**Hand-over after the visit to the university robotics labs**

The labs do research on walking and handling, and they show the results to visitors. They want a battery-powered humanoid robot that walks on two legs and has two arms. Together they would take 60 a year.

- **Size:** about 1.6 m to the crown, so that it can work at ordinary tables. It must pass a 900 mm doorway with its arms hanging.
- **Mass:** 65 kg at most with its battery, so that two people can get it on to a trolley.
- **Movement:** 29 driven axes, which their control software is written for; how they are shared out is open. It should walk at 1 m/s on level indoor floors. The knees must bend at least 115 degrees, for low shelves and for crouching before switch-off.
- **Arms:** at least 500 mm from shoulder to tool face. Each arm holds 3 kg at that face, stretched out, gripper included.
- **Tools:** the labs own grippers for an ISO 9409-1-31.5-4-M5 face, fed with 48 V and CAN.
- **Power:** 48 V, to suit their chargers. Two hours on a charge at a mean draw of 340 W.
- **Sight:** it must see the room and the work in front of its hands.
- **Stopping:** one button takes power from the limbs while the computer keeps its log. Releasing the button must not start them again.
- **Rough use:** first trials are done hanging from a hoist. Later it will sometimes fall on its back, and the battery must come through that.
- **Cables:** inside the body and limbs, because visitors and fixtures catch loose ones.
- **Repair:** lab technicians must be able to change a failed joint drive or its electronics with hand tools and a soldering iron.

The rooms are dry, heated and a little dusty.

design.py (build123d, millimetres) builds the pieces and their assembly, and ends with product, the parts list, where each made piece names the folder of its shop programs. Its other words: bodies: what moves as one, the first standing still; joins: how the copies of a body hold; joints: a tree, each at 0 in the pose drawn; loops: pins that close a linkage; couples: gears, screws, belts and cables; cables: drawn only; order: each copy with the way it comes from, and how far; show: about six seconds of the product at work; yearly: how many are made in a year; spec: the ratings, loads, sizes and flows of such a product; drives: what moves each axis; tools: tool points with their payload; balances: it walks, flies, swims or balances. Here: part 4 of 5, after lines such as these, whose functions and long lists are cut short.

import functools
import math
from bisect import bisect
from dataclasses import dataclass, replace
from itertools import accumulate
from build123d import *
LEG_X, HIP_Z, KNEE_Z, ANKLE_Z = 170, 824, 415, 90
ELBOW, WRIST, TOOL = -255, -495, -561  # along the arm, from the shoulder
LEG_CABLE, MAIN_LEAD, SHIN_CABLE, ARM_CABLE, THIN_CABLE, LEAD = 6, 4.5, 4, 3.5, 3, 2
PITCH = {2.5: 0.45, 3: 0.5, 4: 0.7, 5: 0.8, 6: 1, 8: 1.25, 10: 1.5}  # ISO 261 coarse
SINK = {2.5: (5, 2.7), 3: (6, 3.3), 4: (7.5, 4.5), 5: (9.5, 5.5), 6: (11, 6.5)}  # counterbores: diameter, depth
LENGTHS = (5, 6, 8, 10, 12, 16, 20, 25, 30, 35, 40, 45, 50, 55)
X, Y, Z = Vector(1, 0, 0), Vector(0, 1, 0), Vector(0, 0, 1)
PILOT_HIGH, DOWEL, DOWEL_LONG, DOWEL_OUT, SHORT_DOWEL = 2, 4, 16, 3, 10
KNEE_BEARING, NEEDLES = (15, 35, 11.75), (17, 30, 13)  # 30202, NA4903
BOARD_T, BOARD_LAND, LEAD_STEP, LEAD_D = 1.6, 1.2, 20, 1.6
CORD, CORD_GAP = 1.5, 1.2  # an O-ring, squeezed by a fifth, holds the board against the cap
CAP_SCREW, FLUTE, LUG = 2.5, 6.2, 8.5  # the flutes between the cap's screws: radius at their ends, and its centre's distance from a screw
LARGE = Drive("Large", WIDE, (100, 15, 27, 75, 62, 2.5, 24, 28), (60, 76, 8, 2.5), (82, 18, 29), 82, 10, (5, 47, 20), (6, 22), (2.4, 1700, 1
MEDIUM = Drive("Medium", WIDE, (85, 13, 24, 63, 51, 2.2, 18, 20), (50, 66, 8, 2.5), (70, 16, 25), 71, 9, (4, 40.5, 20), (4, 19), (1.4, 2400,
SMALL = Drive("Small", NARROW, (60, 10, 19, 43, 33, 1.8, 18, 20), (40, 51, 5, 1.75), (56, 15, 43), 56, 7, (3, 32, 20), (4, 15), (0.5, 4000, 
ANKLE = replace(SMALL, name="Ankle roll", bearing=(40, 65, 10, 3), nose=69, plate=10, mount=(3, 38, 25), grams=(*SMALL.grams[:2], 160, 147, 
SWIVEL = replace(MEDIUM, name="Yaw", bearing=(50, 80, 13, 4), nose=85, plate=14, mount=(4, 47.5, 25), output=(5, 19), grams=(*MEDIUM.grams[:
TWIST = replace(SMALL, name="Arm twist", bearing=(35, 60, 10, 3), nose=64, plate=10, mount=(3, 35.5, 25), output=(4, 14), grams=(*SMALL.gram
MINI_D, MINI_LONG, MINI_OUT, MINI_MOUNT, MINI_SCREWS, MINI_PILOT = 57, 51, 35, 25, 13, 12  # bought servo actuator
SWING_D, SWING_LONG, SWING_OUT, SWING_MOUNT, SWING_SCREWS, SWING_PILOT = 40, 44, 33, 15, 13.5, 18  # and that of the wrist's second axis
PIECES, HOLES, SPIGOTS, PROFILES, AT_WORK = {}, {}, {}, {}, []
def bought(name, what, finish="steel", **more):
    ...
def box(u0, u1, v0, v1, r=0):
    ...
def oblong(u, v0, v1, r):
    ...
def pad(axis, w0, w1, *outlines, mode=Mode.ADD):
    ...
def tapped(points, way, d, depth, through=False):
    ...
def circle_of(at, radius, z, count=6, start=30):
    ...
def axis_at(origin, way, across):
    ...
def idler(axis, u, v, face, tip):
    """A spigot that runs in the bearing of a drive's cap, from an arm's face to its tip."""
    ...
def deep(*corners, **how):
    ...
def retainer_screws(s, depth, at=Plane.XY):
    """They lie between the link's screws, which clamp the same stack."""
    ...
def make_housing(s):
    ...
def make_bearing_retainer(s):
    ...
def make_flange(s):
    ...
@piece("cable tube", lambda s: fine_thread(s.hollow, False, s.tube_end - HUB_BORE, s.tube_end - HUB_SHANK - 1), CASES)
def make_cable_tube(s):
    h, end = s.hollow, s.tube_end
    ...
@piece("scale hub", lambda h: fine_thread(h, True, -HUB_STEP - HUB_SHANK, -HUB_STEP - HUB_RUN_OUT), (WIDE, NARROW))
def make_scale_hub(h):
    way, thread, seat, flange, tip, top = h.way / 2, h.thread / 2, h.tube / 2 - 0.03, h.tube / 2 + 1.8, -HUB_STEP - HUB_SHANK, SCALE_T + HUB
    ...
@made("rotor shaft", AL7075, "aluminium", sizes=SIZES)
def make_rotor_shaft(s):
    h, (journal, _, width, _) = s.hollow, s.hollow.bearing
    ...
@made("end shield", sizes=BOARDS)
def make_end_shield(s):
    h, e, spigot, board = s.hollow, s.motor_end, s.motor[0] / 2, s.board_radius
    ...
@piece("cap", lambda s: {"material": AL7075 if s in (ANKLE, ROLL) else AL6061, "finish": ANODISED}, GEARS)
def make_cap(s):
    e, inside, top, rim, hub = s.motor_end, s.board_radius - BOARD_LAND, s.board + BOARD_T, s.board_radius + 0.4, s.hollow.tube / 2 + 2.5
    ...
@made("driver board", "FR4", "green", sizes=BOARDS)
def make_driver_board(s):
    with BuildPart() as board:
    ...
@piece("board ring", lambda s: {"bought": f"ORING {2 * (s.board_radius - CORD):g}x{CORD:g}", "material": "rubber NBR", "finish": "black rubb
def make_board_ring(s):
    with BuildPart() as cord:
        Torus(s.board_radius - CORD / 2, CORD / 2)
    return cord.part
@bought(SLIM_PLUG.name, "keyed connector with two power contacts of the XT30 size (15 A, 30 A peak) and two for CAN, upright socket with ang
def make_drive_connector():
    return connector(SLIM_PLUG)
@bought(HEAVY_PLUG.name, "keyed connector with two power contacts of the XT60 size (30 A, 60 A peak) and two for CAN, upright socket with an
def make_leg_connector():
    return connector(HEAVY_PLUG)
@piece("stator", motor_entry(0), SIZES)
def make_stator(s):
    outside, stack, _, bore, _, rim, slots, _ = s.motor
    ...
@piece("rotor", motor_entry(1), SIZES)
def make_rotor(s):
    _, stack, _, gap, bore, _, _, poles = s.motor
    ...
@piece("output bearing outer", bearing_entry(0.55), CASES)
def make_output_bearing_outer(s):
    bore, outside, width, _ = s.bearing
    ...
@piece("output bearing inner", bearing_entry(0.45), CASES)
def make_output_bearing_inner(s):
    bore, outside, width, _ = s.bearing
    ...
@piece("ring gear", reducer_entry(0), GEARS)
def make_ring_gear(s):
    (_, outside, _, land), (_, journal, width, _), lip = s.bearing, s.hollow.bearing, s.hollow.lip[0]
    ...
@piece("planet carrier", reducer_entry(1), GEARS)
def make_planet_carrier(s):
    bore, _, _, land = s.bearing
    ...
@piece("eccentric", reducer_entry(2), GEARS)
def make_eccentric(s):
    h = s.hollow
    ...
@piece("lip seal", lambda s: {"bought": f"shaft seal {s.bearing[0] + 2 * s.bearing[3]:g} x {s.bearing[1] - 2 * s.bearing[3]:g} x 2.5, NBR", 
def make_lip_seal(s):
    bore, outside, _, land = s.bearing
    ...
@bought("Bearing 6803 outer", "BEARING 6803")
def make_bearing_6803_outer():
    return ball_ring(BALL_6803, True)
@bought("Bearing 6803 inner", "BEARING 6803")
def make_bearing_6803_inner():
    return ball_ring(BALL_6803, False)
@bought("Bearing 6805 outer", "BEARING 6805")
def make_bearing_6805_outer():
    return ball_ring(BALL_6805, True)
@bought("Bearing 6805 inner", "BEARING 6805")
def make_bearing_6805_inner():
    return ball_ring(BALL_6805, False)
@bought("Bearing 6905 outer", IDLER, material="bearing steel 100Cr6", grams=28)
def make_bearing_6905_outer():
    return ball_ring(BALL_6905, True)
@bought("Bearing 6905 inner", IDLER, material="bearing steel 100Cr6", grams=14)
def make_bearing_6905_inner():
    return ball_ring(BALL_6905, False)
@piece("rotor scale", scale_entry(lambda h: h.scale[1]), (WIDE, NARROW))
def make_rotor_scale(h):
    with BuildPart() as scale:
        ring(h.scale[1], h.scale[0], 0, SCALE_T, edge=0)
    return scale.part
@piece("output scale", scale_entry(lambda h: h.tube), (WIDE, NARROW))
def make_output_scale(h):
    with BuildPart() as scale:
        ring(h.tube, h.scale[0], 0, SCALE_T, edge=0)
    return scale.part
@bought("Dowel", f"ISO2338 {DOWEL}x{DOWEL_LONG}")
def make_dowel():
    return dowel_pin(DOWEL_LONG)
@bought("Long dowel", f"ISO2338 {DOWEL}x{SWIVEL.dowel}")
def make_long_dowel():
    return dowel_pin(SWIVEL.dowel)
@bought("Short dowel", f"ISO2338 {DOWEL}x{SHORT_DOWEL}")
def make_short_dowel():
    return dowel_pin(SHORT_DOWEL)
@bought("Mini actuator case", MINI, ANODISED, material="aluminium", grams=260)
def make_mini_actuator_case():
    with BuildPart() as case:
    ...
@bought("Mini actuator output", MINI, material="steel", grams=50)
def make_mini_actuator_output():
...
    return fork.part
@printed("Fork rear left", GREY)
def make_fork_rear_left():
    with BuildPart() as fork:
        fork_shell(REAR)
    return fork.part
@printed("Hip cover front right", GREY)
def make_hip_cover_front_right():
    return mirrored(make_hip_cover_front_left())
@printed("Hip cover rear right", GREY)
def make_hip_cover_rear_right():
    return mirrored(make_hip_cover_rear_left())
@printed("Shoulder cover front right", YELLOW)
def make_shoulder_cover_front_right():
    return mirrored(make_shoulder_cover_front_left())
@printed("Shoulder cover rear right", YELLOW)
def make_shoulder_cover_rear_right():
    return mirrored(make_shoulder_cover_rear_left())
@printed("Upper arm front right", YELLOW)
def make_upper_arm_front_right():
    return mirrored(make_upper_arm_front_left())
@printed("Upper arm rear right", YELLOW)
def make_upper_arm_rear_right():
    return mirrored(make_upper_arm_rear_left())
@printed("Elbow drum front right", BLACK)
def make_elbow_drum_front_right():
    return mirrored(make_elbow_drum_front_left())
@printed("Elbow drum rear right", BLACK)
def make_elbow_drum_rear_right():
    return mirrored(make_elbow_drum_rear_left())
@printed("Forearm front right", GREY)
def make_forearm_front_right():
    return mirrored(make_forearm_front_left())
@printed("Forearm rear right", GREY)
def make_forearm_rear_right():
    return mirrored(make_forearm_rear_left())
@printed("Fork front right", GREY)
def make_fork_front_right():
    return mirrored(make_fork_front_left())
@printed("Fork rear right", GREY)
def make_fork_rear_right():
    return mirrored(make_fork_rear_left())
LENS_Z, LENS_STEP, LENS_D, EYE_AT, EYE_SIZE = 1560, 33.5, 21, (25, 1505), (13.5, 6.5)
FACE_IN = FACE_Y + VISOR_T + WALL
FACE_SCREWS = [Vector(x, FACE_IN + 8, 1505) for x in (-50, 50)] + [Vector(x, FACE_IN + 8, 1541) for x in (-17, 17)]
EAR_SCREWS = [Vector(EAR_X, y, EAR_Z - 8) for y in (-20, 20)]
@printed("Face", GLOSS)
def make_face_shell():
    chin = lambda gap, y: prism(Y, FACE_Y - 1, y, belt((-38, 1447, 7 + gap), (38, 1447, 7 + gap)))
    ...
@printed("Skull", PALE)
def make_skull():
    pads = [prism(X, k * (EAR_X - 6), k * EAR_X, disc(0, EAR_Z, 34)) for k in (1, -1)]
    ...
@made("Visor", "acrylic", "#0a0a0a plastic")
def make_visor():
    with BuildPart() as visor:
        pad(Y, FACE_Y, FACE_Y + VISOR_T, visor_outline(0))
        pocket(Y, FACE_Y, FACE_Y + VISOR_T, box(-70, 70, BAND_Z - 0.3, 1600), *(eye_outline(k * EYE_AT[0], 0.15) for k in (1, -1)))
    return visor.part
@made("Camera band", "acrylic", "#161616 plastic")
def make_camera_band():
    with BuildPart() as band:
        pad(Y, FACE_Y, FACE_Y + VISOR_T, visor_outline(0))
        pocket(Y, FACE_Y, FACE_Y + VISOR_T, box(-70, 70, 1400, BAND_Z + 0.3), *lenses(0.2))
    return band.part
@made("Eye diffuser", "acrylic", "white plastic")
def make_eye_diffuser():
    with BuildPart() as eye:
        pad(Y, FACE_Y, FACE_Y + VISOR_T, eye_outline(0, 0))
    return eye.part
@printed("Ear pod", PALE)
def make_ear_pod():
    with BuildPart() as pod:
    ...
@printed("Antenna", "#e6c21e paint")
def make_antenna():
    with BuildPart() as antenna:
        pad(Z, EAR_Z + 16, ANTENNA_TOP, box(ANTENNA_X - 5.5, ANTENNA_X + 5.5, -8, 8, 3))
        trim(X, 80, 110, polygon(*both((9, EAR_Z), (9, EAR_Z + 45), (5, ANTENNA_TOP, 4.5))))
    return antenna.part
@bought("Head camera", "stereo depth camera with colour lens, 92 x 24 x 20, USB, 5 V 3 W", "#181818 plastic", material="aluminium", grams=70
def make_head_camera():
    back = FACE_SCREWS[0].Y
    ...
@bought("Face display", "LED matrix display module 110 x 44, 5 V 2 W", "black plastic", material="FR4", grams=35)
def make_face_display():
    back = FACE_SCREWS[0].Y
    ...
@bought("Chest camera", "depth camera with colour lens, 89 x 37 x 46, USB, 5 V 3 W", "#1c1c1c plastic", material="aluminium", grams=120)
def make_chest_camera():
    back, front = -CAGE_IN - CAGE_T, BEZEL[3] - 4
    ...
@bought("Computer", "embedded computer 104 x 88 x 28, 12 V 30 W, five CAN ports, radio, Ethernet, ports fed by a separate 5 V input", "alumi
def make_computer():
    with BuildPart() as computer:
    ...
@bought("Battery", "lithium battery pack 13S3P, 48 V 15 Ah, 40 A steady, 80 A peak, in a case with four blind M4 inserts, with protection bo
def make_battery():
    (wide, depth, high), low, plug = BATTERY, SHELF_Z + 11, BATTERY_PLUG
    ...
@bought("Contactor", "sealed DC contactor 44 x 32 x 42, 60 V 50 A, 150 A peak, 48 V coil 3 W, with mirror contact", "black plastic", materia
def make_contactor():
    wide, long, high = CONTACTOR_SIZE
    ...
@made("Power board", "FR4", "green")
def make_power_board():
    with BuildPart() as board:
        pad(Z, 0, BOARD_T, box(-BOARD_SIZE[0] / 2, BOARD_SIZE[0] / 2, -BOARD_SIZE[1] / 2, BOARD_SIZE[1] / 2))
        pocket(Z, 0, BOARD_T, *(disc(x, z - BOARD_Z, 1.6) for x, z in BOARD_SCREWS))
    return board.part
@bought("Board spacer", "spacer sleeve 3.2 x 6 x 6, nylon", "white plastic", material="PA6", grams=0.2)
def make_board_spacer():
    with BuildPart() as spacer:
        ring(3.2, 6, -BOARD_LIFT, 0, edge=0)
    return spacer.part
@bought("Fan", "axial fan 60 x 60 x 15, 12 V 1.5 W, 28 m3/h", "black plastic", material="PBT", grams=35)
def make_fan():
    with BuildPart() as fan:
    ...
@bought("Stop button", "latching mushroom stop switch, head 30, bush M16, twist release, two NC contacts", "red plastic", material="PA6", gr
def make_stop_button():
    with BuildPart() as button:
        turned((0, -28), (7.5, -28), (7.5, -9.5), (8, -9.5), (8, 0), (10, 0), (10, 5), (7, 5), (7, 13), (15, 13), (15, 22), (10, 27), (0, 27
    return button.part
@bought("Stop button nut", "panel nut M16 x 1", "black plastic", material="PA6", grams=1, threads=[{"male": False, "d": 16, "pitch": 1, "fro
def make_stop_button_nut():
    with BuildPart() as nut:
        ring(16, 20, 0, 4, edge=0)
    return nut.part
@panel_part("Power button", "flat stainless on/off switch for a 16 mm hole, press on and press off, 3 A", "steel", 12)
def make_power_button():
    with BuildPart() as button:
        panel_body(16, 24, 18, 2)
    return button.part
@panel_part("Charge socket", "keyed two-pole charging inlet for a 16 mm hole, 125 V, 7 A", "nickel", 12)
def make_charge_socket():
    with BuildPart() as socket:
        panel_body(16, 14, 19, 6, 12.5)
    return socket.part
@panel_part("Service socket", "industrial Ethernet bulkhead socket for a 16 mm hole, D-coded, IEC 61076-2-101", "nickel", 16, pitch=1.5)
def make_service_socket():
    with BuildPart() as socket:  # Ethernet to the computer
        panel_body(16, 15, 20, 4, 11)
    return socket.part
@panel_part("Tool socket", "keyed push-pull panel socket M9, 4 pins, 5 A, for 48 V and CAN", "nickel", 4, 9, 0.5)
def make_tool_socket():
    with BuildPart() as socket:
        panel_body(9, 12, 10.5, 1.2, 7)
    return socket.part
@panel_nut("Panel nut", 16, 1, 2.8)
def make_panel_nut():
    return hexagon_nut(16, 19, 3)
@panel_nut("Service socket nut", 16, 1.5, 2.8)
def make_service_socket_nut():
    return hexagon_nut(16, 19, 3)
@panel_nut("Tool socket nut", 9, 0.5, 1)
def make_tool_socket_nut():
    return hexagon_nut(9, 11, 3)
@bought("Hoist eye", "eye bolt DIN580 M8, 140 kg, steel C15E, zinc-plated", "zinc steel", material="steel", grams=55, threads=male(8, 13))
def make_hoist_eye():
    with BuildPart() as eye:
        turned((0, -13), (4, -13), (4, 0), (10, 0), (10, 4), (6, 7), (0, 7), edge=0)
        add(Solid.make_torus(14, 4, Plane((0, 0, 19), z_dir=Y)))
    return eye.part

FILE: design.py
@bought("Inertial unit", "inertial measurement unit 32 x 22 x 10, 9 axes, CAN, 5 to 60 V", "#b03020 paint", material="aluminium", grams=20)
def make_inertial_unit():
    with BuildPart() as unit:
        pad(Z, -FRAME_IN, 10 - FRAME_IN, box(-11, 11, -16, 16, 2))
        tapped(IMU_SCREWS, Z, 3, 6)
    return unit.part


@bought("Speaker", "miniature loudspeaker 28 x 5, 8 ohm, 1 W", material="steel", grams=6)
def make_speaker():
    with BuildPart() as speaker:
        deep((0, 1), (12, 0.6), (12.5, 0), (14, 0), (14, 2), (8, 3), (8, 5), (0, 5), edge=0)
    return speaker.part


@bought("Status light", "LED light bar 5 x 29, green, 12 V 20 mA", "#1f6b4a plastic", material="PC", grams=1)
def make_status_light():
    with BuildPart() as light:
        pad(Y, 0, 2, oblong(0, -12, 12, 2.5))
    return light.part


# ---------------------------------------------------------------- putting it together
PLACES, BODIES, JOINS, JOINTS, LOOPS, COUPLES, DRIVES, CABLES, TOOLS, ORDER = {}, {"pelvis": []}, [], [], [], [], [], [], [], [[]]
SCREW_KINDS = {"ISO4762": "Cap screw", "ISO7380": "Button screw", "TAPPING": "Shell screw"}
SCREWS = {}


def listed(v):
    return [round(c, 4) + 0.0 for c in v]

class Limb:
    """Places pieces that are drawn for the left side; on the right side it mirrors their places."""

    def __init__(self, side="", base=Location(), flip=False):
        self.side, self.base, self.flip, self.plugs = side, Plane(base), flip, {}

    def name(self, word):
        return word if word in ("pelvis", "torso") else f"{self.side} {word}".strip()

    def point(self, p):
        p = self.base.from_local_coords(Vector(p))
        return Vector(-p.X, p.Y, p.Z) if self.flip else p

    def way(self, v):
        return self.point(v) - self.point((0, 0, 0))

    def put(self, name, body, way=None, travel=60, at=Plane.XY, even="y", path=None, **joins):
        """even: the piece's own axis across which it is symmetric. joins: press=copy, glue=copy."""
        names = []
        for p in at if isinstance(at, list) else [at]:
            p = p if isinstance(p, Plane) else Plane(p)
            x, z = (self.way(v) * (-1 if self.flip and even == k else 1) for v, k in ((p.x_dir, "x"), (p.z_dir, "z")))
            PLACES.setdefault(name, []).append(Plane(self.point(p.origin), x_dir=x, z_dir=z).location)
            names.append(f"{name}-{len(PLACES[name])}")
            JOINS.extend([names[-1], other, kind] for kind, others in joins.items() for other in ([others] if isinstance(others, str) else others))
        BODIES.setdefault(self.name(body), []).extend(names)
        if way == "with":
            ORDER[-1][-1]["put"] += names
        else:
            self.step(names, way, travel, path)
        return names[0]

    def step(self, names, way, travel, path=None):
        how = {"path": [listed(self.way(v)) for v in path]} if path else {"from": listed(self.way(way)), "travel": travel} if way else {}
        ORDER[-1].append({"put": list(names), **how})

    def begin(self):
        ORDER.append([])

    def end(self, group, way=None, travel=100, path=None):
        steps = ORDER.pop()
        ORDER[-1].append({"group": self.name(group), "steps": steps})
        self.step(["@" + self.name(group)], way, travel, path)

    def screws(self, body, points, way, d, length, standard="ISO4762", path=None):
        """Screws whose heads bear at points and face along way; path: their way out of a hollow. All threads in metal take medium thread locker."""
        name = f"{SCREW_KINDS[standard]} {'M' * (standard != 'TAPPING')}{d:g}x{length:g}"
        SCREWS[name] = (standard, d, length)
        PIECES[name] = {"bought": f"{standard} {name.split()[-1]}", "finish": "blackened steel"}
        return self.put(name, body, way, length + 2, [Plane(Vector(p), z_dir=way) for p in points], path=path)

    def bolt(self, body, points, way, d, grip, depth=None, standard="ISO4762", path=None):
        """The longest standard screws that pass grip and enter no deeper than depth; points lie on the tapped face."""
        length = max(n for n in LENGTHS if n <= grip + (depth or 2 * d))
        self.screws(body, [Vector(p) + way * grip for p in points], way, d, length, standard, path)

    def hinge(self, name, on, moves, at, axis, limits=None):
        JOINTS.append({"name": self.name(name), "type": "hinge", "on": self.name(on), "moves": self.name(moves), "at": listed(self.point(at)), "axis": listed(self.way(axis) * (-1 if self.flip else 1)),
                       **({"range": list(limits)} if limits else {})})

    def loop(self, first, second, at):
        LOOPS.append({"between": [self.name(first), self.name(second)], "at": listed(self.point(at)), "axis": listed(self.way(X))})

    def bearing(self, size, outer, inner, at, way, seat=None, shaft=None):
        self.put(f"Bearing {size} outer", outer, way, 40, at, **({"press": seat} if seat else {}))
        return self.put(f"Bearing {size} inner", inner, "with", at=at, **({"press": shaft} if shaft else {}))

    def dowels(self, body, points, way, length, sunk, seats):
        """Dowels that are pressed against way, until sunk lies behind points."""
        self.put({SHORT_DOWEL: "Short dowel", DOWEL_LONG: "Dowel"}.get(length, "Long dowel"), body, way, length + 4, [Plane(Vector(p) - way * sunk, z_dir=way) for p in points], press=seats)

    def drive(self, s, name, at, case, output, axis, turn=0, dowel=0, plugs=0, joint=None, idler=None, reverse=False, path=None):
        """Builds a drive aside and puts it in. turn and dowel: how far its housing and its output stand turned from at; plugs: its motor, board and cap from the housing, by right angles."""
        rotor, out, (_, _, width, size) = f"{name} rotor", at.z_dir, s.hollow.bearing
        h, f, m = (Plane(at.location * Rot(0, 0, a)) for a in (turn, dowel, turn + plugs))
        down = lambda depth: m.offset(-depth)
        own = lambda word: f"{s.owner(word).name} {word}"
        motor = lambda word: down(s.reducer_end - s.owner(word).reducer_end)  # where a piece lies that it may share with the motor's own size
        self.begin()
        housing = self.put(own("housing"), case, at=h)
        gear = self.put(own("ring gear"), case, out, 40, h)
        carrier = self.put(own("planet carrier"), output, "with", at=f)
        eccentric = self.put(own("eccentric"), rotor, "with", at=m)
        self.put(own("output bearing outer"), case, out, 20, h)
        self.put(own("output bearing inner"), output, "with", at=h)
        retainer = self.put(own("bearing retainer"), case, out, 25, h)
        self.screws(case, retainer_screws(s, s.step + SINK[CAP_SCREW][1], h), out, CAP_SCREW, 12)
        self.put(own("lip seal"), case, out, 10, h, press=retainer)
        flange = self.put(own("flange"), output, out, 20, f)
        self.dowels(output, circle_of(f, s.output[1], 0, 1, 0), out, s.dowel, s.dowel - DOWEL_OUT, [flange, carrier])
        front = self.bearing(size, case, rotor, down(s.reducer_end - 1 + width), -out, gear)
        stator = self.put(own("stator"), case, -out, 60, motor("stator"), glue=housing)
        self.begin()
        shaft = self.put(own("rotor shaft"), rotor, at=motor("rotor shaft"), press=front, glue=eccentric)
        magnets = self.put(own("rotor"), rotor, out, 50, motor("rotor"), glue=shaft)
        self.end(f"{name} rotor set", -out, 70)
        self.bearing(size, case, rotor, down(s.motor_end + s.hollow.lip[1]), -out, shaft=shaft)
        self.put(own("end shield"), case, -out, 20, motor("end shield"))
        self.put(own("board ring"), case, -out, 15, down(s.board - CORD_GAP / 2))
        self.put(f"{s.hollow.name} rotor scale", rotor, -out, 15, down(s.scales[0]), glue=shaft)
        tube = self.put(own("cable tube"), output, out, 90, h, press=flange)
        self.begin()
        board = self.put(own("driver board"), case, at=Plane(down(s.board).origin, x_dir=m.x_dir, z_dir=-out), solder=stator)
        sockets = [Plane(m.location * Rot(0, 0, 180 + k * s.plug_angle) * Pos(s.plug_radius, 0, -s.board - BOARD_T) * Rot(180, 0, 0)) for k in (1, -1)]
        self.put(s.plug.name, case, -out, 15, sockets, solder=board)
        self.end(f"{name} board set", -out, 15)
        self.plugs[name] = [p.offset(s.plug.cable).origin for p in sockets]
        self.begin()
        hub = self.put(f"{s.hollow.name} scale hub", output, at=down(s.scales[1]))
        self.put(f"{s.hollow.name} output scale", output, out, 15, down(s.scales[1]), glue=hub)
        self.end(f"{name} scale set", -out, 15)
        cap = self.put(own("cap"), case, -out, 25, m)
        self.screws(case, circle_of(h, s.radius - 2.5, -s.motor_end - 13, 4, 45), -out, CAP_SCREW, 12)
        if idler:
            self.bearing(6803, case, output, down(s.boss), -out, cap)
        self.end(f"{name} drive", -out, 100, path)
        self.hinge(f"{name} rotor", case, rotor, at.origin, axis)
        COUPLES.append({"follows": self.name(f"{name} rotor"), "drive": self.name(joint or name), "ratio": s.reducer[2] * (1 if reverse else -1), "between": [eccentric, carrier], "unit": True})
        DRIVES.append({"joint": self.name(name), "by": [stator, magnets], **s.duty, "brake": False})
        return tube

    def mini(self, name, at, case, output, way, travel=70, path=None):
        by = [self.put("Mini actuator case", case, way, travel, at, path=path), self.put("Mini actuator output", output, "with", at=at)]
        self.plugs[name] = [at.from_local_coords((4.5 - MINI_D / 2, y, 7.5 - MINI_LONG)) for y in (5.5, -5.5)]
        DRIVES.append({"joint": self.name(name), "by": by, "rated": 4, "peak": 12, "speed": 360, "brake": False})

    def bolt_nose(self, s, at, body, but=()):
        """These screws pass the link, the retainer and the ring gear."""
        self.screws(body, [p for k, p in enumerate(circle_of(at, s.mount[1], -s.mount_seat)) if k not in but], at.z_dir, s.mount[0], s.mount[2])

    def bolt_output(self, s, at, body, grip, path=None):
        self.bolt(body, circle_of(at, s.output[1], -s.flange), at.z_dir, s.output[0], grip + s.flange, 9, path=path)

    def bolt_mini(self, at, body, radius, z, grip):
        self.bolt(body, circle_of(at, radius, z, 4, 45), at.z_dir * (1 if z > -2 else -1), 3, grip, 6.5)

    def post(self, body, posts, way=Y, path=None):
        self.bolt(body, posts, way, 3, POST_GRIP, 6, "ISO7380", path)

    def tie(self, body, ties, parting=0, heads=REAR):
        self.screws(body, [(x, heads * (parting + TIE_GRIP), z) for x, z in ties], Y * heads, TIE, 19 if parting else 13, "TAPPING")

    def shells(self, name, body, ties, posts, handed=False, even="x", heads=REAR):
        hand = f" {self.side}" * handed
        self.put(f"{name} rear{hand}", body, Y, 120, even=even)
        self.post(body, posts)
        front = self.put(f"{name} front{hand}", body, -Y, 120, even=even)
        self.tie(body, ties, heads=heads)
        return front

    def plug(self, name, toward):
        """Of a drive's two plugs, the one that lies further toward a direction."""
        return max(self.plugs[name], key=toward.dot)

    def run(self, body, *corners):
        """A stretch of cable that is fast to one body."""
        return self.name(body), [self.point(p) for p in corners]


def knuckle(limb, k, word, on, block, yoke, below, twist, ranges, drum):
    """Block, roll drive, drum, yoke and twist drive of a hip or a shoulder."""
    seat = limb.put(f"{word} block", block, X, 60, even="z")
    limb.bolt_output(k.drive, k.pitch, block, k.flange[0])
    limb.put("Cable bush", block, X, 12, k.pitch.offset(k.flange[0]), glue=seat)
    low = word.lower()
    limb.drive(k.drive, f"{low} roll", k.roll, block, yoke, -Y, idler=k is SHOULDER)
    limb.bolt_nose(k.drive, k.roll, block)
    limb.put(f"{word} drum front", block, -Y, 80, even="z")
    limb.post(block, k.drum_screws, -Y)
    limb.put(f"{word} drum rear", block, Y, 80, even="z")
    limb.tie(block, drum[-1])
    limb.begin()
    frame = limb.put(f"{word} yoke", yoke, even="x")
    limb.drive(k.lower, twist, k.twist, yoke, below, Z, turn=180, plugs=-90 * (k is HIP), path=[Z * (k.lower.step + DOWEL_OUT + 1), Y * 120])
    limb.bolt_nose(k.lower, k.twist, yoke)
    limb.end(f"{low} yoke set", -Y, 130)
    limb.bolt_output(k.drive, k.roll, yoke, YOKE_GRIP)
    limb.dowels(yoke, [k.rear_dowel], Y, SHORT_DOWEL, SHORT_DOWEL / 2, frame)
    if k is HIP:
        limb.begin()
        arm = limb.put("Hip rear arm", yoke, even="x")
        limb.bearing(6905, yoke, block, Plane((0, k.rear[0], 0), z_dir=Y), -Y, arm)
        limb.end("hip rear arm set", Y, 40)
    else:
        limb.put("Shoulder rear arm", yoke, Y, 40, even="x")
    limb.bolt(yoke, k.rear_screws, Y, k.rear[3], k.rear[1], standard="ISO7380")
    for name, a, b, at, axis, limits in zip((f"{low} pitch", f"{low} roll", twist), (on, block, yoke), (block, yoke, below), (k.pitch, k.roll, k.twist), (-X, -Y, Z), ranges):
        limb.hinge(name, a, b, at.origin, axis, limits)

def build_leg(hip, leg):
    knuckle(hip, HIP, "Hip", "pelvis", "hip", "hip yoke", "thigh", "hip yaw", ((-30, 120), (-15, 45), (-45, 45)), HIP_DRUM)
    leg.put("Thigh head", "thigh", -Z)
    leg.bolt_output(SWIVEL, YAW, "thigh", HEAD_GRIP)
    leg.begin()
    spar = leg.put("Thigh spar", "thigh")
    leg.drive(LARGE, "knee", KNEE_DRIVE, "thigh", "knee crank", X, turn=180, dowel=KNEE_START + 90, joint="knee crank")
    leg.bolt_nose(LARGE, KNEE_DRIVE, "thigh", BRIDGE_LEGS)
    leg.put("Knee clip", "thigh", at=THIGH_CLIP, path=[-X * 2, -Y * 70])
    leg.bolt("thigh", [CLIP_POST], -X, 4, CLIP_LEGS, SHIN_T, "ISO7380")
    leg.begin()
    crank = leg.put("Knee crank", "knee crank", at=KNEE_FLANGE)
    leg.put("Lever nut", "knee crank", -X, 10, axis_at(CRANK_PIN + X * (KNEE_OUT + CRANK_T - SHIN_T), -X, KNEE_WAY))
    leg.end("knee crank set", X, 30)
    leg.bolt_output(LARGE, KNEE_FLANGE, "knee crank", YOKE_GRIP)
    needles = Plane((BRIDGE_IN, 0, KNEE_DRIVE_Z), z_dir=X)
    leg.put("Bearing NA4903 inner", "knee crank", X, 20, needles, press=crank)
    leg.dowels("thigh", BRIDGE_DOWELS, X, DOWEL_LONG, DOWEL_LONG / 2, spar)
    leg.begin()
    bridge = leg.put("Knee bridge", "thigh")
    leg.put("Bearing NA4903 outer", "thigh", -X, 20, needles, press=bridge)
    leg.end("knee bridge set", X, 40)
    leg.screws("thigh", [Vector(BRIDGE_OUT - BRIDGE_SINK, p.Y, p.Z) for p in BRIDGE_SCREWS], X, 5, 50)
    on_axle = lambda x, way: Plane((x, 0, KNEE_Z), z_dir=way)
    leg.bearing(30202, "thigh", "shin", on_axle(KNEE_HUB - KNEE_BEARING[2], X), X, spar)
    leg.put("Knee sleeve", "shin", -X, 55, on_axle(CONE_IN, X))
    leg.put("Knee shim", "shin", -X, 20, on_axle(SHIM - CONE_IN, X))
    leg.bearing(30202, "thigh", "shin", on_axle(KNEE_BEARING[2] - KNEE_HUB, -X), -X, spar)

    leg.begin()
    core = leg.put("Shin core", "shin")
    for k in (1, -1):
        leg.dowels("shin", [(k * SHIN_IN, 0, z) for z in CORE_DOWELS], X * k, SHORT_DOWEL, SHORT_DOWEL / 2, core)
    leg.drive(MEDIUM, "ankle pitch", ANKLE_DRIVE, "shin", "ankle crank", -X, turn=-60, dowel=ANKLE_DIP, plugs=-90, joint="ankle crank")
    leg.bolt_nose(MEDIUM, ANKLE_DRIVE, "shin")
    leg.put("Ankle crank", "ankle crank", X, 40, ANKLE_FLANGE)
    leg.bolt_output(MEDIUM, ANKLE_FLANGE, "ankle crank", 3.5)
    ends = [axis_at(ROD_HEAD, Z, Y), axis_at(ROD_FOOT, -Z, Y)]
    leg.begin()
    leg.put("Ankle rod", "ankle rod", at=ends[0].offset(12 - ROD_END))
    for end, body in zip(ends, ("ankle crank", "ankle")):
        leg.put("Jam nut", "ankle rod", end.z_dir, 25, end.offset(-ROD_END - 4))
        leg.put("Rod end eye", "ankle rod", end.z_dir, 25, end)
        leg.put("Rod end ball", body, "with", at=end)
    leg.end("ankle rod set", -Y, 60)
    leg.screws("ankle crank", [ends[0].origin - X * BALL_WIDE / 2], -X, 8, 30)
    leg.begin()
    leg.put("Ankle cross", "ankle")
    leg.drive(ANKLE, "ankle roll", ANKLE_ROLL, "ankle", "foot", -Y, turn=-60)
    leg.bolt_nose(ANKLE, ANKLE_ROLL, "ankle")
    leg.put("Foot bracket", "foot", path=[-Y * 4, -Z * 80])
    leg.bolt_output(ANKLE, ANKLE_ROLL, "foot", 2.7, [-Y * 20.8, Z * 60])
    leg.begin()
    heel = leg.put("Heel bracket", "foot")
    leg.bearing("GE15", "foot", "ankle", Plane((0, BRACKETS[1][0], ANKLE_Z), z_dir=Y), -Y, heel)
    leg.end("heel set", Y, 30)
    leg.end("ankle set", -Z, 80)
    cheek = Plane(ROD_FOOT - X * CLEVIS[1], z_dir=-X)
    leg.put("Clevis screw", "ankle", X, 45, Plane(cheek.origin, z_dir=X))
    leg.put("Clevis washer", "ankle", -X, 15, cheek)
    leg.put("Clevis nut", "ankle", -X, 15, cheek.offset(1.6))
    link = axis_at(CRANK_PIN + X * (KNEE_OUT + CRANK_T + 1.1), X, -Z)
    for k in (-1, 1):
        leg.begin()
        plate = leg.put("Shin plate", "shin", at=Pos(SHIN_IN if k > 0 else -SHIN_IN - SHIN_T, 0, 0))
        leg.put("Flanged bush", "shin", -X * k, 12, Plane((k * SHIN_IN, 0, ANKLE_Z), z_dir=-X * k), press=plate)
        if k > 0:
            leg.begin()
            bar = leg.put("Knee link", "knee link", at=link)
            for eye in (link.origin, link.origin + SHIN_PIN - CRANK_PIN):
                leg.put("Knee bush", "knee link", -X, 12, Plane(eye, z_dir=-X), press=bar)
            leg.end("knee link set", -X, 30)
            leg.put("Lever pin", "shin", -X, 25, Plane(SHIN_PIN + X * SHIN_IN, z_dir=-X))
            outside = Plane(SHIN_PIN + X * (SHIN_IN + SHIN_T), z_dir=X)
            leg.put("Lever washer", "shin", X, 12, outside)
            leg.put("Lever nut", "shin", X, 10, outside.offset(2))
        else:
            for name, clip in (("Knee clip", KNEE_CLIP), ("Ankle clip", ANKLE_CLIP)):
                leg.put(name, "shin", X, 10, clip)
                leg.bolt("shin", [clip.from_local_coords((CLIP_SCREW, 0, 0))], X, 4, CLIP_LEGS, SHIN_T, "ISO7380")
        leg.end(f"{'outer' if k > 0 else 'inner'} shin plate set", X * k, 50)
        leg.bolt("shin", [(k * SHIN_IN, y, z) for y, z in CORE_SCREWS], X * k, 5, SHIN_T)
        leg.put("Pivot screw", "ankle", X * k, 25, Plane((k * CROSS_HALF, 0, ANKLE_Z), z_dir=X * k))
    leg.end("shin set", path=[Y * 100, -Z * 100])
    leg.put("Knee spacer", "shin", -Y, 50, [on_axle(k * KNEE_HUB, -X * k) for k in (1, -1)])
    leg.put("Knee shim", "shin", -Y, 50, [on_axle(k * SHIN_IN, X * k) for k in (1, -1)])
    outer = SHIN_IN + SHIN_T
    leg.put("Knee axle", "shin", X, 105, Plane((outer, 0, KNEE_Z), z_dir=X))
    leg.put("Axle washer", "shin", -X, 10, Plane((-outer, 0, KNEE_Z), z_dir=-X))
    leg.screws("shin", [(-outer - 2, 0, KNEE_Z)], -X, 8, 16, "ISO7380")
    leg.put("Crank pin", "knee crank", X, 25, Plane(CRANK_PIN + X * (KNEE_OUT + CRANK_T), z_dir=X))
    leg.end("leg set", path=[X * 0.5, -Y * 160])
    leg.bolt("thigh", HEAD_SCREWS, X, 5, 10)
    hip.shells("Hip cover", "hip yoke", HIP_TIES, HIP.cover_posts, True)
    leg.shells("Thigh", "thigh", THIGH_TIES, THIGH_POSTS)
    shin = leg.shells("Shin", "shin", SHIN_TIES, SHIN_POSTS)
    for k, hand in ((1, "left"), (-1, "right")):
        leg.put("Ankle cap", "shin", X * k, 10, Rot(0, 0, 90 - 90 * k), glue=shin)
        leg.put(f"Knee cheek {hand}", "shin", X * k, 40)
        leg.post("shin", [(k * x, y, z) for x, y, z in CHEEK_POSTS], X * k, [X * k * 40, Y * 150])

    leg.begin()
    plate = leg.put("Foot plate", "foot")
    leg.dowels("foot", BRACKET_DOWELS, Z, SHORT_DOWEL, SHORT_DOWEL / 2, plate)
    leg.put("Foot cover", "foot", Z)
    leg.screws("foot", [(x, y, PLATE_TOP - 5) for x, y in COVER_SCREWS], -Z, TIE, 13, "TAPPING")
    leg.end("foot set", -Z, 80)
    leg.bolt("foot", [(x, y, PLATE_TOP) for x, y in BRACKET_SCREWS], -Z, 4, 5.5)
    leg.put("Sole", "foot", -Z, 40, glue=plate)

    leg.hinge("knee", "thigh", "shin", Z * KNEE_Z, X, (0, 130))
    leg.hinge("knee crank", "thigh", "knee crank", KNEE_DRIVE.origin, X)
    leg.hinge("knee link", "knee crank", "knee link", link.origin, X)
    leg.loop("knee link", "shin", SHIN_PIN + X * (SHIN_IN - 5))
    leg.hinge("ankle pitch", "shin", "ankle", Z * ANKLE_Z, -X, (-30, 50))  # toes down, toes up
    leg.hinge("ankle crank", "shin", "ankle crank", ANKLE_DRIVE.origin, -X)
    leg.hinge("ankle rod", "ankle crank", "ankle rod", ends[0].origin, X)
    leg.loop("ankle rod", "ankle", ends[1].origin)
    leg.hinge("ankle roll", "ankle", "foot", ANKLE_ROLL.origin, -Y, (-25, 25))


def build_arm(arm):
    knuckle(arm, SHOULDER, "Shoulder", "torso", "shoulder", "shoulder yoke", "upper arm", "arm twist", ((-60, 170), (-10, 130), (-90, 90)), SHOULDER_DRUM)
    yoke = arm.put("Elbow yoke", "upper arm", -Z)
    arm.bolt_output(TWIST, SHOULDER.twist, "upper arm", SHOULDER.twist_z - ELBOW_BASE)
    arm.begin()
    arm.put("Elbow block", "elbow")
    arm.mini("forearm twist", FOREARM, "elbow", "forearm", -Z)
    arm.bolt_mini(FOREARM, "elbow", MINI_MOUNT, -MINI_LONG, 7)
    arm.drive(SMALL, "elbow", ELBOW_DRIVE, "elbow", "upper arm", -X, turn=-120, idler=True, reverse=True)
    arm.bolt_nose(SMALL, ELBOW_DRIVE, "elbow")
    arm.shells("Elbow drum", "elbow", ELBOW_TIES, ELBOW_DRUM_POSTS, True, heads=FRONT)
    arm.end("elbow set", path=[-X * 4, -Z * 100])
    arm.bolt_output(SMALL, ELBOW_DRIVE, "upper arm", 2.7)
    arm.dowels("upper arm", [ELBOW_DOWEL], -X, SHORT_DOWEL, SHORT_DOWEL / 2, yoke)
    arm.put("Elbow inner arm", "upper arm", -X, 20)
    arm.bolt("upper arm", ELBOW_SCREWS, -X, 4, ELBOW_ARM, standard="ISO7380")

    arm.begin()
    fork = arm.put("Wrist fork", "forearm")
    for k in (1, -1):
        arm.put("Wrist bush", "forearm", X * k, 12, Plane((k * (FORK_IN + FORK_T), 0, WRIST), z_dir=X * k), press=fork)
    arm.end("fork set", -Z, 40)
    arm.bolt_mini(FOREARM, "forearm", MINI_SCREWS, 0, 7)
    arm.mini("wrist", WRIST_DRIVE, "forearm", "wrist crank", None, path=[-X * 1.4, Y * (70 if arm.flip else -70)])
    arm.bolt_mini(WRIST_DRIVE, "forearm", MINI_MOUNT, -1, FORK_T - SINK[3][1])
    arm.put("Wrist crank", "wrist crank", X, 30, WRIST_DRIVE)
    arm.bolt_mini(WRIST_DRIVE, "wrist crank", MINI_SCREWS, 0, 7)
    centre, swing = Pos(0, 0, WRIST), axis_at(SWING.origin + Z * WRIST, SWING.z_dir, SWING.x_dir)
    arm.begin()
    hub = arm.put("Wrist hub", "wrist", at=centre, even="x")
    servo = [arm.put("Swing actuator case", "wrist", -Y, 50, swing), arm.put("Swing actuator output", "hand", "with", at=swing)]
    arm.bolt("wrist", circle_of(swing, SWING_MOUNT, -SWING_LONG, 4, 45), Y, 3, 3, 6)
    arm.begin()
    stem = arm.put("Wrist stem", "hand", at=centre, even="x")
    arm.put("Tool socket", "hand", -Z, 25, Plane((0, 0, TOOL + TOOL_RECESS), z_dir=-Z))
    arm.put("Tool socket nut", "hand", Z, 12, Plane.XY.offset(WRIST + STEM_FOOT))
    arm.end("stem set", -Y, 30)
    arm.bolt("hand", circle_of(swing, SWING_SCREWS, 0, 6, 0), -Y, 3, STRAP_T - SINK[3][1], 6)
    arm.end("hand set", -Z, 60)
    for k, name in ((1, "Wrist shaft"), (-1, "Wrist trunnion")):
        at = axis_at((0, 0, WRIST), X * k, Y)
        stub = arm.put(name, "wrist", X * k, 25, at)
        arm.bolt("wrist", circle_of(at, JOURNAL_CIRCLE, HUB_HALF, 2, 90), X * k, 3, JOURNAL_GRIP, 5)
        arm.dowels("wrist", circle_of(at, JOURNAL_CIRCLE, JOURNAL_DOWEL, 2, 0), X * k, DOWEL_LONG, 0, [stub, hub])
    pins = [Vector(WRIST_DISC[1], WRIST_CRANK, z) for z in (WRIST_DRIVE.origin.Z, WRIST)]
    arm.put("Wrist link", "wrist link", X, 20, axis_at(pins[0] + X * 0.15, X, -Z))
    for p, body in zip(pins, ("wrist crank", "wrist")):
        arm.put("Wrist pin", body, X, 15, Plane(p, z_dir=X))

    arm.hinge("elbow", "upper arm", "elbow", ELBOW_DRIVE.origin, -X, (0, 125))
    arm.hinge("forearm twist", "elbow", "forearm", FOREARM.origin, Z, (-90, 90))
    arm.hinge("wrist", "forearm", "wrist", Z * WRIST, -X, (-60, 60))
    arm.hinge("wrist crank", "forearm", "wrist crank", WRIST_DRIVE.origin, -X)
    arm.hinge("wrist link", "wrist crank", "wrist link", pins[0] + X * 3, X)
    arm.loop("wrist link", "wrist", pins[1] + X * 3)
    arm.hinge("wrist swing", "wrist", "hand", swing.origin, -Y, (-20, 20))
    DRIVES.append({"joint": arm.name("wrist swing"), "by": servo, "rated": 3.3, "peak": 6.6, "speed": 240, "brake": False})
    TOOLS.append({"on": stem, "at": listed(arm.point(Z * TOOL)), "payload_kg": 3})


def build_torso(body, arms):
    front, rear = -CAGE_IN - CAGE_T, CAGE_IN + CAGE_T
    body.begin()
    body.put("Front plate", "torso")
    body.put("Computer", "torso", Y)
    body.bolt("torso", [(x, -CAGE_IN, z) for x, z in COMPUTER_SCREWS], -Y, 4, CAGE_T, 6, "ISO7380")
    body.put("Chest camera", "torso", -Y)
    body.bolt("torso", [(x, front, z) for x, z in CAMERA_SCREWS], Y, 4, CAGE_T, 6, "ISO7380")
    body.put("Board spacer", "torso", Y, 20, [Plane((x, -CAGE_IN, z), z_dir=Y) for x, z in BOARD_SCREWS])
    body.put("Power board", "torso", Y, 30, axis_at((0, BOARD_LIFT - CAGE_IN, BOARD_Z), Y, -X))
    body.bolt("torso", [(x, -CAGE_IN, z) for x, z in BOARD_SCREWS], Y, 3, BOARD_LIFT + BOARD_T, 5)
    body.end("front plate set", -Y)
    screws = lambda side, places: body.bolt("torso", [(x, side * CAGE_IN, z) for x, z in places], Y * side, 5, CAGE_T, standard="ISO7380")
    screws(FRONT, WAIST_SCREWS)
    body.begin()
    body.put("Battery shelf", "torso")
    body.put("Contactor", "torso", -Z, 20, Pos(CONTACTOR))
    body.bolt("torso", CONTACTOR_SCREWS, -Z, 4, 3, 9)
    body.end("shelf set", Y, 120)
    for arm in arms:
        arm.begin()
        arm.put("Shoulder socket", "torso")
        arm.drive(MEDIUM, "shoulder pitch", SHOULDER.pitch, "torso", "shoulder", -X, turn=180)
        arm.bolt_nose(MEDIUM, SHOULDER.pitch, "torso")
        arm.end("shoulder socket set", Y, 120)
    body.begin()
    body.put("Neck deck", "torso")
    body.put("Grommet", "torso", -Z, 10, Plane(GROMMET_AT, z_dir=-Z))
    body.mini("neck yaw", NECK_YAW, "torso", "neck", -Z)
    body.bolt_mini(NECK_YAW, "torso", MINI_MOUNT, -1, DECK_T - SINK[3][1])
    body.end("neck deck set", Y, 120)
    screws(FRONT, CAGE_SCREWS[len(WAIST_SCREWS):])
    body.begin()
    body.put("Rear plate", "torso")
    body.put("Edge strip", "torso", Y, 10)
    body.put("Fan", "torso", -Y, 30, [axis_at((0, CAGE_IN, z), -Y, X) for z in FANS])
    body.bolt("torso", [(k, CAGE_IN, z + k) for z in FANS for k in (-FAN_HOLES, FAN_HOLES)], -Y, 4, 15, 5)
    body.put("Hoist eye", "torso", Y, 20, [axis_at((x, rear, z), Y, Z) for x, z in EYES])
    body.put("Hoist nut", "torso", -Y, 12, [Plane((x, CAGE_IN, z), z_dir=-Y) for x, z in EYES])
    body.end("rear plate set", Y)
    screws(REAR, CAGE_SCREWS)
    body.begin()
    body.put("Battery", "torso")
    body.put("Battery guard", "torso", Y, 20)
    body.bolt("torso", BATTERY_SCREWS, Y, 4, 1.5, 6.5, "ISO7380")
    body.end("battery set", Y, 100)
    body.bolt("torso", [(x, rear, z) for x, _, z in GUARD_SCREWS], Y, 4, 7, CAGE_T)


def cover_torso(body):
    body.shells("Waist", "torso", BELLY_TIES, WAIST_POSTS)
    body.begin()
    body.put("Back shell", "torso")
    body.put("Stop button", "torso", Y, 35, Plane(STOP_AT, z_dir=Y))
    body.put("Stop button nut", "torso", -Y, 30, Plane(STOP_AT - Y * PANEL_T, z_dir=Y))
    for name, nut, p in (("Power button", "Panel nut", POWER_AT), ("Charge socket", "Panel nut", CHARGE_AT), ("Service socket", "Service socket nut", SERVICE_AT)):
        body.put(name, "torso", Y, 30, Plane(p, z_dir=Y))
        body.put(nut, "torso", -Y, 25, Plane(p - Y * PANEL_T, z_dir=-Y))
    body.end("back set", Y + Z * 0.1, 130)
    body.post("torso", BACK_POSTS)
    body.put("Upper chest", "torso", -Y, 130)
    chest = body.put("Lower chest", "torso", -Y, 130)
    body.tie("torso", CHEST_TIES + RIB_TIES)
    body.put("Camera bezel", "torso", -Y, 20, glue=chest)
    body.put("Battery door", "torso", Y)
    body.post("torso", DOOR_POSTS)
    body.put("Collar", "torso", Z, 120)
    body.post("torso", COLLAR_SCREWS, Z)


def build_head(body, sides):
    body.begin()
    body.put("Neck bracket", "neck")
    body.put("Neck cover", "neck", -Z, 60)
    body.post("neck", NECK_SCREWS, -X)
    body.end("neck set", Z)
    body.bolt_mini(NECK_YAW, "neck", MINI_SCREWS, 0, NECK_FOOT[1] - NECK_YAW.origin.Z)
    body.mini("neck pitch", NECK_PITCH, "neck", "head", X)
    body.bolt_mini(NECK_PITCH, "neck", MINI_MOUNT, -MINI_LONG, 7)
    body.put("Head frame", "head", X, 20)
    body.bolt_mini(NECK_PITCH, "head", MINI_SCREWS, 0, 7)
    body.begin()
    face = body.put("Face", "head")
    body.put("Head camera", "head", Y, 100)
    body.put("Face display", "head", Y, 100)
    body.screws("head", [p + Y * 2 for p in FACE_SCREWS], Y, TIE, 9.5, "TAPPING")
    for pane in ("Visor", "Camera band"):
        body.put(pane, "head", -Y, 20, glue=face)
    body.put("Eye diffuser", "head", -Y, 20, [Pos(k * EYE_AT[0], 0, 0) for k in (1, -1)], glue=face)
    body.end("face set", -Y, 120)
    body.begin()
    body.put("Skull", "head")
    for side in sides:
        side.begin()
        pod = side.put("Ear pod", "head")
        side.put("Antenna", "head", Z, 30, glue=pod)
        side.end(f"{'right' if side.flip else 'left'} ear set", X, 30)
        side.screws("head", [p - X * 6 for p in EAR_SCREWS], -X, TIE, 13, "TAPPING")
    body.end("skull set", Y + Z * 0.75, 200)
    body.tie("head", HEAD_TIES, HEAD_BAR)
    body.hinge("neck yaw", "torso", "neck", NECK_YAW.origin, Z, (-60, 60))
    body.hinge("neck pitch", "neck", "head", NECK_PITCH.origin, X, (-25, 25))


def build():
    body, pelvis = Limb(), Limb("", Pos(0, 0, HIP_Z))
    hands = (("left", 1), ("right", -1))
    hips = [Limb(side, Pos(LEG_X, 0, HIP_Z), k < 0) for side, k in hands]
    legs = [Limb(side, Pos(k * LEG_X, 0, 0)) for side, k in hands]
    arms = [Limb(side, ARM, k < 0) for side, k in hands]
    frame = pelvis.put("Pelvis frame", "pelvis")
    body.begin()
    body.put("Waist plate", "torso")
    tube = body.drive(SWIVEL, "waist", TORSO_DRIVE, "torso", "pelvis", Z, dowel=-90, plugs=90, reverse=True)
    body.bolt_nose(SWIVEL, TORSO_DRIVE, "torso")
    body.put("Waist liner", "pelvis", -Z, 90, TORSO_DRIVE, glue=tube)
    body.end("waist set", Z)
    pelvis.bolt_output(SWIVEL, WAIST, "pelvis", PAD_TOP - FRAME_IN)
    pelvis.put("Cable bush", "pelvis", -Z, 12, Plane((0, 0, FRAME_IN), z_dir=-Z), glue=frame)
    body.hinge("waist", "pelvis", "torso", TORSO_DRIVE.origin, Z, (-90, 90))
    pelvis.put("Inertial unit", "pelvis", path=[Z * 20, Y * 100])
    pelvis.bolt("pelvis", IMU_SCREWS, -Z, 3, FRAME_WALL, 5, "ISO7380")
    for hip in hips:
        hip.dowels("pelvis", rim_dowels(HIP.pitch), X, SHORT_DOWEL, SHORT_DOWEL - RIM_T, frame)
        hip.begin()
        hip.put("Hip plate", "pelvis", at=HIP.pitch, even="x")
        hip.drive(LARGE, "hip pitch", HIP.pitch, "pelvis", "hip", -X, turn=180)
        hip.bolt_nose(LARGE, HIP.pitch, "pelvis")
        hip.end("hip plate set", X, 90)
        hip.bolt("pelvis", rim_screws(HIP.pitch), X, 4, RIM_T)
    pelvis.put("Pelvis rear", "pelvis", Y, 100)
    pelvis.post("pelvis", PELVIS_POSTS)
    pelvis.begin()
    cover = pelvis.put("Pelvis front", "pelvis")
    pelvis.put("Speaker", "pelvis", Y, 70, Plane(SPEAKER_AT, z_dir=-Y), glue=cover)
    pelvis.put("Status light", "pelvis", -Y, 20, [Pos(p) for p in LIGHTS], glue=cover)
    pelvis.end("pelvis front set", -Y)
    pelvis.tie("pelvis", PELVIS_TIES)
    for hip, leg in zip(hips, legs):
        build_leg(hip, leg)
    build_torso(body, arms)
    cover_torso(body)
    for arm in arms:
        build_arm(arm)
        arm.shells("Shoulder cover", "shoulder yoke", SHOULDER_TIES, SHOULDER.cover_posts, True)
        for trim_piece in ("Shoulder cap", "Arm panel"):
            arm.put(trim_piece, "shoulder yoke", -Y, 10, even="x", glue=f"Shoulder cover front {arm.side}-1")
        arm.shells("Upper arm", "upper arm", UPPER_ARM_TIES, ELBOW_POSTS, True)
        arm.put("Elbow cap", "upper arm", X, 30)
        arm.post("upper arm", ELBOW_CAP_SCREWS, X)
        arm.shells("Forearm", "elbow", FOREARM_TIES, FOREARM_POSTS, True)
        arm.shells("Fork", "forearm", FORK_TIES, FORK_POSTS, True)
    build_head(body, [Limb(flip=k < 0) for _, k in hands])
    wire(body, pelvis, hips, legs, arms)

def copies(name, shape):
    if "bought" in PIECES[name] and "threads" not in PIECES[name] and (taps := [h for h in HOLES.get(name, ()) if h["kind"] == "tap"]):
        PIECES[name]["threads"] = [{"male": False, "d": h["d"], "pitch": PITCH[h["d"]], "from": listed(h["at"]), "to": listed(Vector(h["at"]) + Vector(h["along"]) * h["depth"])} for h in taps]
    return [Compound.cast(shape.wrapped.Moved(place.wrapped)) for place in PLACES[name]]  # all copies share one solid


# ---------------------------------------------------------------- cables
# Each cable is crimped and tested on the bench; its contacts pass bare through a drive's tube and latch into the plug's shell behind it.
# A cable has a braided sleeve where it passes bare metal, and a tie beside each plug; only the bushes, the waist's liner, the neck's grommet, the rear plate's edge strip and the legs' clips are drawn
OUTLETS = {"battery": (0, 1063), "left leg": (17, 1000), "right leg": (-17, 1000), "left arm": (57, 1034), "right arm": (-57, 1022), "waist": (-57, 1002), "neck": (57, 1054),
           "computer": (26, 1072), "bus": (-17, 1072), "stop": (-57, 1050), "contactor": (-57, 1038), "standing": (-28, 1060), "lower fan": (59, 1018), "upper fan": (59, 1008), "pelvis": (0, 996)}  # x and z on the power board
INLET_PITCH = 10.9  # XT90
KNEE_LOOP = (((-35, 19.5, 467), (-35, 19.5, 466.5)), ((-36, -11.5, 425), (-36, -12, 424.7)))  # its crest, and where it passes the axle
IN_WAIST = LEG_CABLE / 2 + 0.4, 4.7  # the legs' cables lie side by side in the liner, the two leads before and behind them


def cable(d, *runs):
    """Each run follows its corners in bends of a little over three diameters; from one run to the next the cable hangs free."""
    through = []
    for body, corners in runs:
        ways = [(b - a).normalized() for a, b in zip(corners, corners[1:])]
        spots = [(corners[0], ways[0])]
        for p, u, v in zip(corners[1:], ways, ways[1:]):
            r, half = 3.1 * d, math.radians(u.get_angle(v)) / 2
            spots += [(p - u * r * math.tan(half), u), (p + (v - u).normalized() * r * (1 / math.cos(half) - 1), (u + v).normalized()), (p + v * r * math.tan(half), v)]
        spots.append((corners[-1], ways[-1]))
        through += [[body, listed(p), listed(v)] for k, (p, v) in enumerate(spots) if k == 0 or (p - spots[k - 1][0]).length > 1]
    CABLES.append({"d": d, "finish": "black rubber", "through": through})


def outlet(name, out=20):
    x, z = OUTLETS[name]
    face = BOARD_LIFT + BOARD_T - CAGE_IN
    return Vector(x, face, z), Vector(x, face + out, z)


def through_clip(clip, d, before, after):
    return [clip.from_local_coords((0, y, d / 2 + CLIP_BAND)) for y in (before, after)]


def wire_leg(body, hip, leg):
    k, x = (-1 if hip.flip else 1), IN_WAIST[0]
    cable(LEG_CABLE, body.run("torso", *outlet(f"{hip.side} leg", 24), (x * k, 0, 1001), (x * k, 0, 975)),
          hip.run("pelvis", (x - LEG_X, 0, PAD_TOP), (x - LEG_X, 0, 48), (-158, 26, 10), (-156, 24, -18), hip.plug("hip pitch", Y)))
    cable(LEG_CABLE, hip.run("pelvis", hip.plug("hip pitch", -Y), (-163, -24, -21), (-163.5, -1, 2), (-140, 2, 2)),
          hip.run("hip", (-84.5, -4.5, 1.5), (-57.5, -6, 0), (-63, 46, -20), hip.plug("hip roll", -Z)))
    cable(LEG_CABLE, hip.run("hip", hip.plug("hip roll", Z), (-22, 42, 36), (0, 42, 36)), hip.run("hip yoke", (34, 51, -48), (36, 51, -76), hip.plug("hip yaw", Y)))
    cable(LEG_CABLE, hip.run("hip yoke", hip.plug("hip yaw", -Y), (2.2, 1.3, -76), (2.2, 1.3, -100)),
          leg.run("thigh", (1, 0, 664), (1, -0.5, 642.5), (-60, 7.5, 643), (-59, 24.5, 585), leg.plug("knee", Y)))
    # Between its two clips this cable is a free service loop, 190 long, drawn at rest. It lies in the thigh, passes in front of the knee's axle and is drawn out as the knee bends:
    # its least radius over the range is 31, or 7.8 diameters
    cable(SHIN_CABLE, leg.run("thigh", leg.plug("knee", -Y), (-57, -46, 539), *through_clip(THIGH_CLIP, SHIN_CABLE, -26, 5)), *(leg.run("thigh", *ends) for ends in KNEE_LOOP),
          leg.run("shin", *through_clip(KNEE_CLIP, SHIN_CABLE, 5, -16), (-55, -42, 328), (-55, -40, 300), leg.plug("ankle pitch", Z)))
    cable(SHIN_CABLE, leg.run("shin", leg.plug("ankle pitch", -Z), (-54.5, 0, 222), (-54, 0, 196), *through_clip(ANKLE_CLIP, SHIN_CABLE, 22, -6)),
          leg.run("ankle", (-25, -7, 108), (-12, -7, 108), (-12, -7, 135), (2, 74.5, 134), leg.plug("ankle roll", Z)))


def wire_arm(body, arm):
    k = -1 if arm.flip else 1
    cable(ARM_CABLE, body.run("torso", *outlet(f"{arm.side} arm"), (76 * k, -14, 1060), (76 * k, -12, 1196), (113 * k, -12, 1236), arm.point(arm.plug("shoulder pitch", -Y))))
    cable(ARM_CABLE, arm.run("torso", arm.plug("shoulder pitch", Y), (-143, 6, -17), (-143, 0, 0), (-128, 0, 0)),
          arm.run("shoulder", (-66, 0, 0), (-50.2, 0, 0), (-50.2, 38, -12), arm.plug("shoulder roll", -Z)))
    cable(ARM_CABLE, arm.run("shoulder", arm.plug("shoulder roll", Z), (-16, 38, 28), (0, 38, 28)), arm.run("shoulder yoke", (22, 43, -36), (21, 43, -57), arm.plug("arm twist", X)))
    cable(ARM_CABLE, arm.run("shoulder yoke", arm.plug("arm twist", -X), (-33, 2, -57.5), (-13, -27, -57), (0.4, 0.9, -57), (0.4, 0.9, -73)),
          arm.run("upper arm", (0, 0, -130), (0, 0, -166), (-35, -14, -184), (-34.8, -14, -218), (-34.6, -16, -226)),
          arm.run("elbow", (-31, -2, -275.5), arm.plug("elbow", -Z)))
    cable(THIN_CABLE, arm.run("elbow", arm.plug("elbow", Z), (-34, 23, -276), (-34, 5.5, -318), (-34.5, 5.5, -342.5), arm.plug("forearm twist", Y)))
    cable(THIN_CABLE, arm.run("elbow", arm.plug("forearm twist", -Y), (-35, -8, -341.5), (-26, -30, -343), (0, -37, -344), (25, -28, -354), (20, -30, -376)),  # a free loop for the twist, drawn at rest
          arm.run("forearm", (-2, -36, -398), (-16.5, -36, -406), (-16.5, -35, -421), arm.plug("wrist", Z) - Z * 2.5))
    sockets = [SWING.from_local_coords((0, y, 3 - SWING_LONG)) + Z * WRIST for y in (4, -4)]
    cable(THIN_CABLE, arm.run("forearm", arm.plug("wrist", -Z), (-17, -35, -432), (-21, -30, -456), (-22, 0, -457), (-22, 26, -457)),  # free loops behind the hub, drawn at rest
          arm.run("wrist", (-10, 44, -474), sockets[0] + Y * 28, sockets[0]))
    cable(THIN_CABLE, arm.run("wrist", sockets[1], sockets[1] + Y * 16, (0, 34, -514)), arm.run("hand", (0, 16, -530), (0, 0, -530), (0, 0, TOOL + TOOL_RECESS + 12)))


def wire(body, pelvis, hips, legs, arms):
    for hip, leg, arm in zip(hips, legs, arms):
        wire_leg(body, hip, leg)
        wire_arm(body, arm)
    low, top, y = 1101, 1189, IN_WAIST[1]  # the computer's sockets
    torso = lambda *corners: body.run("torso", *corners)
    down_waist = lambda y, *corners: pelvis.run("pelvis", (0, y, PAD_TOP), (0, y, 52), *corners)
    from_pack = lambda x: (BATTERY_PLUG + X * x, BATTERY_PLUG + X * x - Z * 28, BATTERY_PLUG + X * x - Z * 28 - Y * 31)
    poles = [CONTACTOR + Y * k * 11 - Z * (CONTACTOR_SIZE[2] + 2.5) + X * 5 for k in (1, -1)]
    minus, plus = ([p + X * x for p in outlet("battery", 20)[::-1]] for x in (INLET_PITCH / 2, -INLET_PITCH / 2))
    cable(MAIN_LEAD, torso(*from_pack(6), (4, 0, 1066), *minus))
    cable(MAIN_LEAD, torso(*from_pack(0), (-14, 21, 1042), poles[0]))
    cable(MAIN_LEAD, torso(poles[1], (-14, -3, 1042), *plus))
    cable(THIN_CABLE, torso(*from_pack(-6), *outlet("standing", 30)[::-1]))
    cable(THIN_CABLE, torso(*outlet("contactor", 10), (-53, -26, 1058), CONTACTOR + Vector(0, -CONTACTOR_SIZE[1] / 2, -28)))
    for plug, socket, deep_in, d in zip(BATTERY_TOP_PLUGS, (POWER_AT, CHARGE_AT), (24, 14), (LEAD, ARM_CABLE)):
        cable(d, torso(plug, (plug.X, plug.Y, socket.Z), socket - Y * deep_in))
    cable(SHIN_CABLE, torso(SERVICE_AT - Y * 15, (-84, 36, 1284), (-44, -41, 1268), (-44, -41, top)))
    cable(ARM_CABLE, torso(*outlet("waist"), (-42, 24, 1000), (-35, 30, 987), body.plug("waist", -X)))
    for name in ("computer", "bus"):
        cable(THIN_CABLE, torso(*outlet(name, 13), (OUTLETS[name][0], -34.4, low)))
    cable(LEAD, torso(*outlet("lower fan", 50), (44, 45, 1012), (30, 45, 1012)))
    cable(LEAD, torso(*outlet("upper fan", 50), (70, 36, 1062), (70, 36, 1262), (44, 45, 1266), (30, 45, 1266)))
    cable(THIN_CABLE, torso(*outlet("stop", 12), (-72, -26, 1064), (-70, 22, 1090), (-70, 22, 1270), (-36, 38, 1343), (0, 54, 1343), STOP_AT - Y * 28))
    cable(THIN_CABLE, torso((18.5, -72, 1262), (36, -72, 1262), (36, -41, 1262), (36, -41, top)))
    cable(THIN_CABLE, torso(*outlet("neck", 50), (70, 22, 1078), (70, 22, 1268), (5.5, 35, 1298), (5.5, 35, 1323.5), body.plug("neck yaw", X)))
    cable(THIN_CABLE, torso(body.plug("neck yaw", -X), (-3, 38, 1323.5), (-2.5, 38, 1384)), body.run("neck", (-1, 4, 1402), (-18.5, 5.5, 1404), body.plug("neck pitch", Y)))
    cable(SHIN_CABLE, torso((20, -41, top), (20, -41, 1290), (42, -5, 1325), (28, 36, 1346), (2.5, 39, 1348), (2.5, 38, 1382), (3, 33, 1394)),
          body.run("head", (6, 38, 1472), (10, 40, 1486), (42, 42, 1498), (30, 30, 1529), (6, -34, 1529), (6, -42, LENS_Z), (6, FACE_IN + 21, LENS_Z)))  # a free loop behind the head's frame, drawn at rest
    cable(THIN_CABLE, body.run("head", (-26, FACE_IN + 21, LENS_Z), (-26, -50, LENS_Z), (-26, -50, 1495), (-26, FACE_IN + 10, 1495)))
    cable(LEAD, torso((8, -35, low), (12, -33, 1040), (0, y, 1020), (0, y, 975)), down_waist(y, (0, 0, 0), (0, 0, 10 - FRAME_IN)))
    cable(LEAD, torso(*outlet("pelvis", 47.4 - y), (0, -y, 975)), down_waist(-y, (0, -20, SPEAKER_AT.Z), SPEAKER_AT + Y * 5))
    for p in LIGHTS:
        k = math.copysign(1, p.X)
        cable(LEAD, pelvis.run("pelvis", SPEAKER_AT + Vector(4 * k, 5, -4), (10 * k, -42, 24), (14 * k, -52, -12), (30 * k, -54.5, -20), (p.X - 8 * k, -54.5, -20), p + Y * 4))


def posture(**angles):
    return {f"{side} {name.replace('_', ' ')}": angle for name, angle in angles.items() for side in ("left", "right")}


if __name__ == "__main__":
    build()
    assembly = Compound(children=[
        *copies("Large housing", make_housing(LARGE)),  # Large housing
        *copies("Medium housing", make_housing(MEDIUM)),  # Medium housing
        *copies("Small housing", make_housing(SMALL)),  # Small housing
        *copies("Ankle roll housing", make_housing(ANKLE)),  # Ankle roll housing
        *copies("Yaw housing", make_housing(SWIVEL)),  # Yaw housing
        *copies("Arm twist housing", make_housing(TWIST)),  # Arm twist housing
        *copies("Large bearing retainer", make_bearing_retainer(LARGE)),  # Large bearing retainer
        *copies("Medium bearing retainer", make_bearing_retainer(MEDIUM)),  # Medium bearing retainer
        *copies("Small bearing retainer", make_bearing_retainer(SMALL)),  # Small bearing retainer
        *copies("Ankle roll bearing retainer", make_bearing_retainer(ANKLE)),  # Ankle roll bearing retainer
        *copies("Yaw bearing retainer", make_bearing_retainer(SWIVEL)),  # Yaw bearing retainer
        *copies("Arm twist bearing retainer", make_bearing_retainer(TWIST)),  # Arm twist bearing retainer
        *copies("Large flange", make_flange(LARGE)),  # Large flange
        *copies("Medium flange", make_flange(MEDIUM)),  # Medium flange
        *copies("Small flange", make_flange(SMALL)),  # Small flange
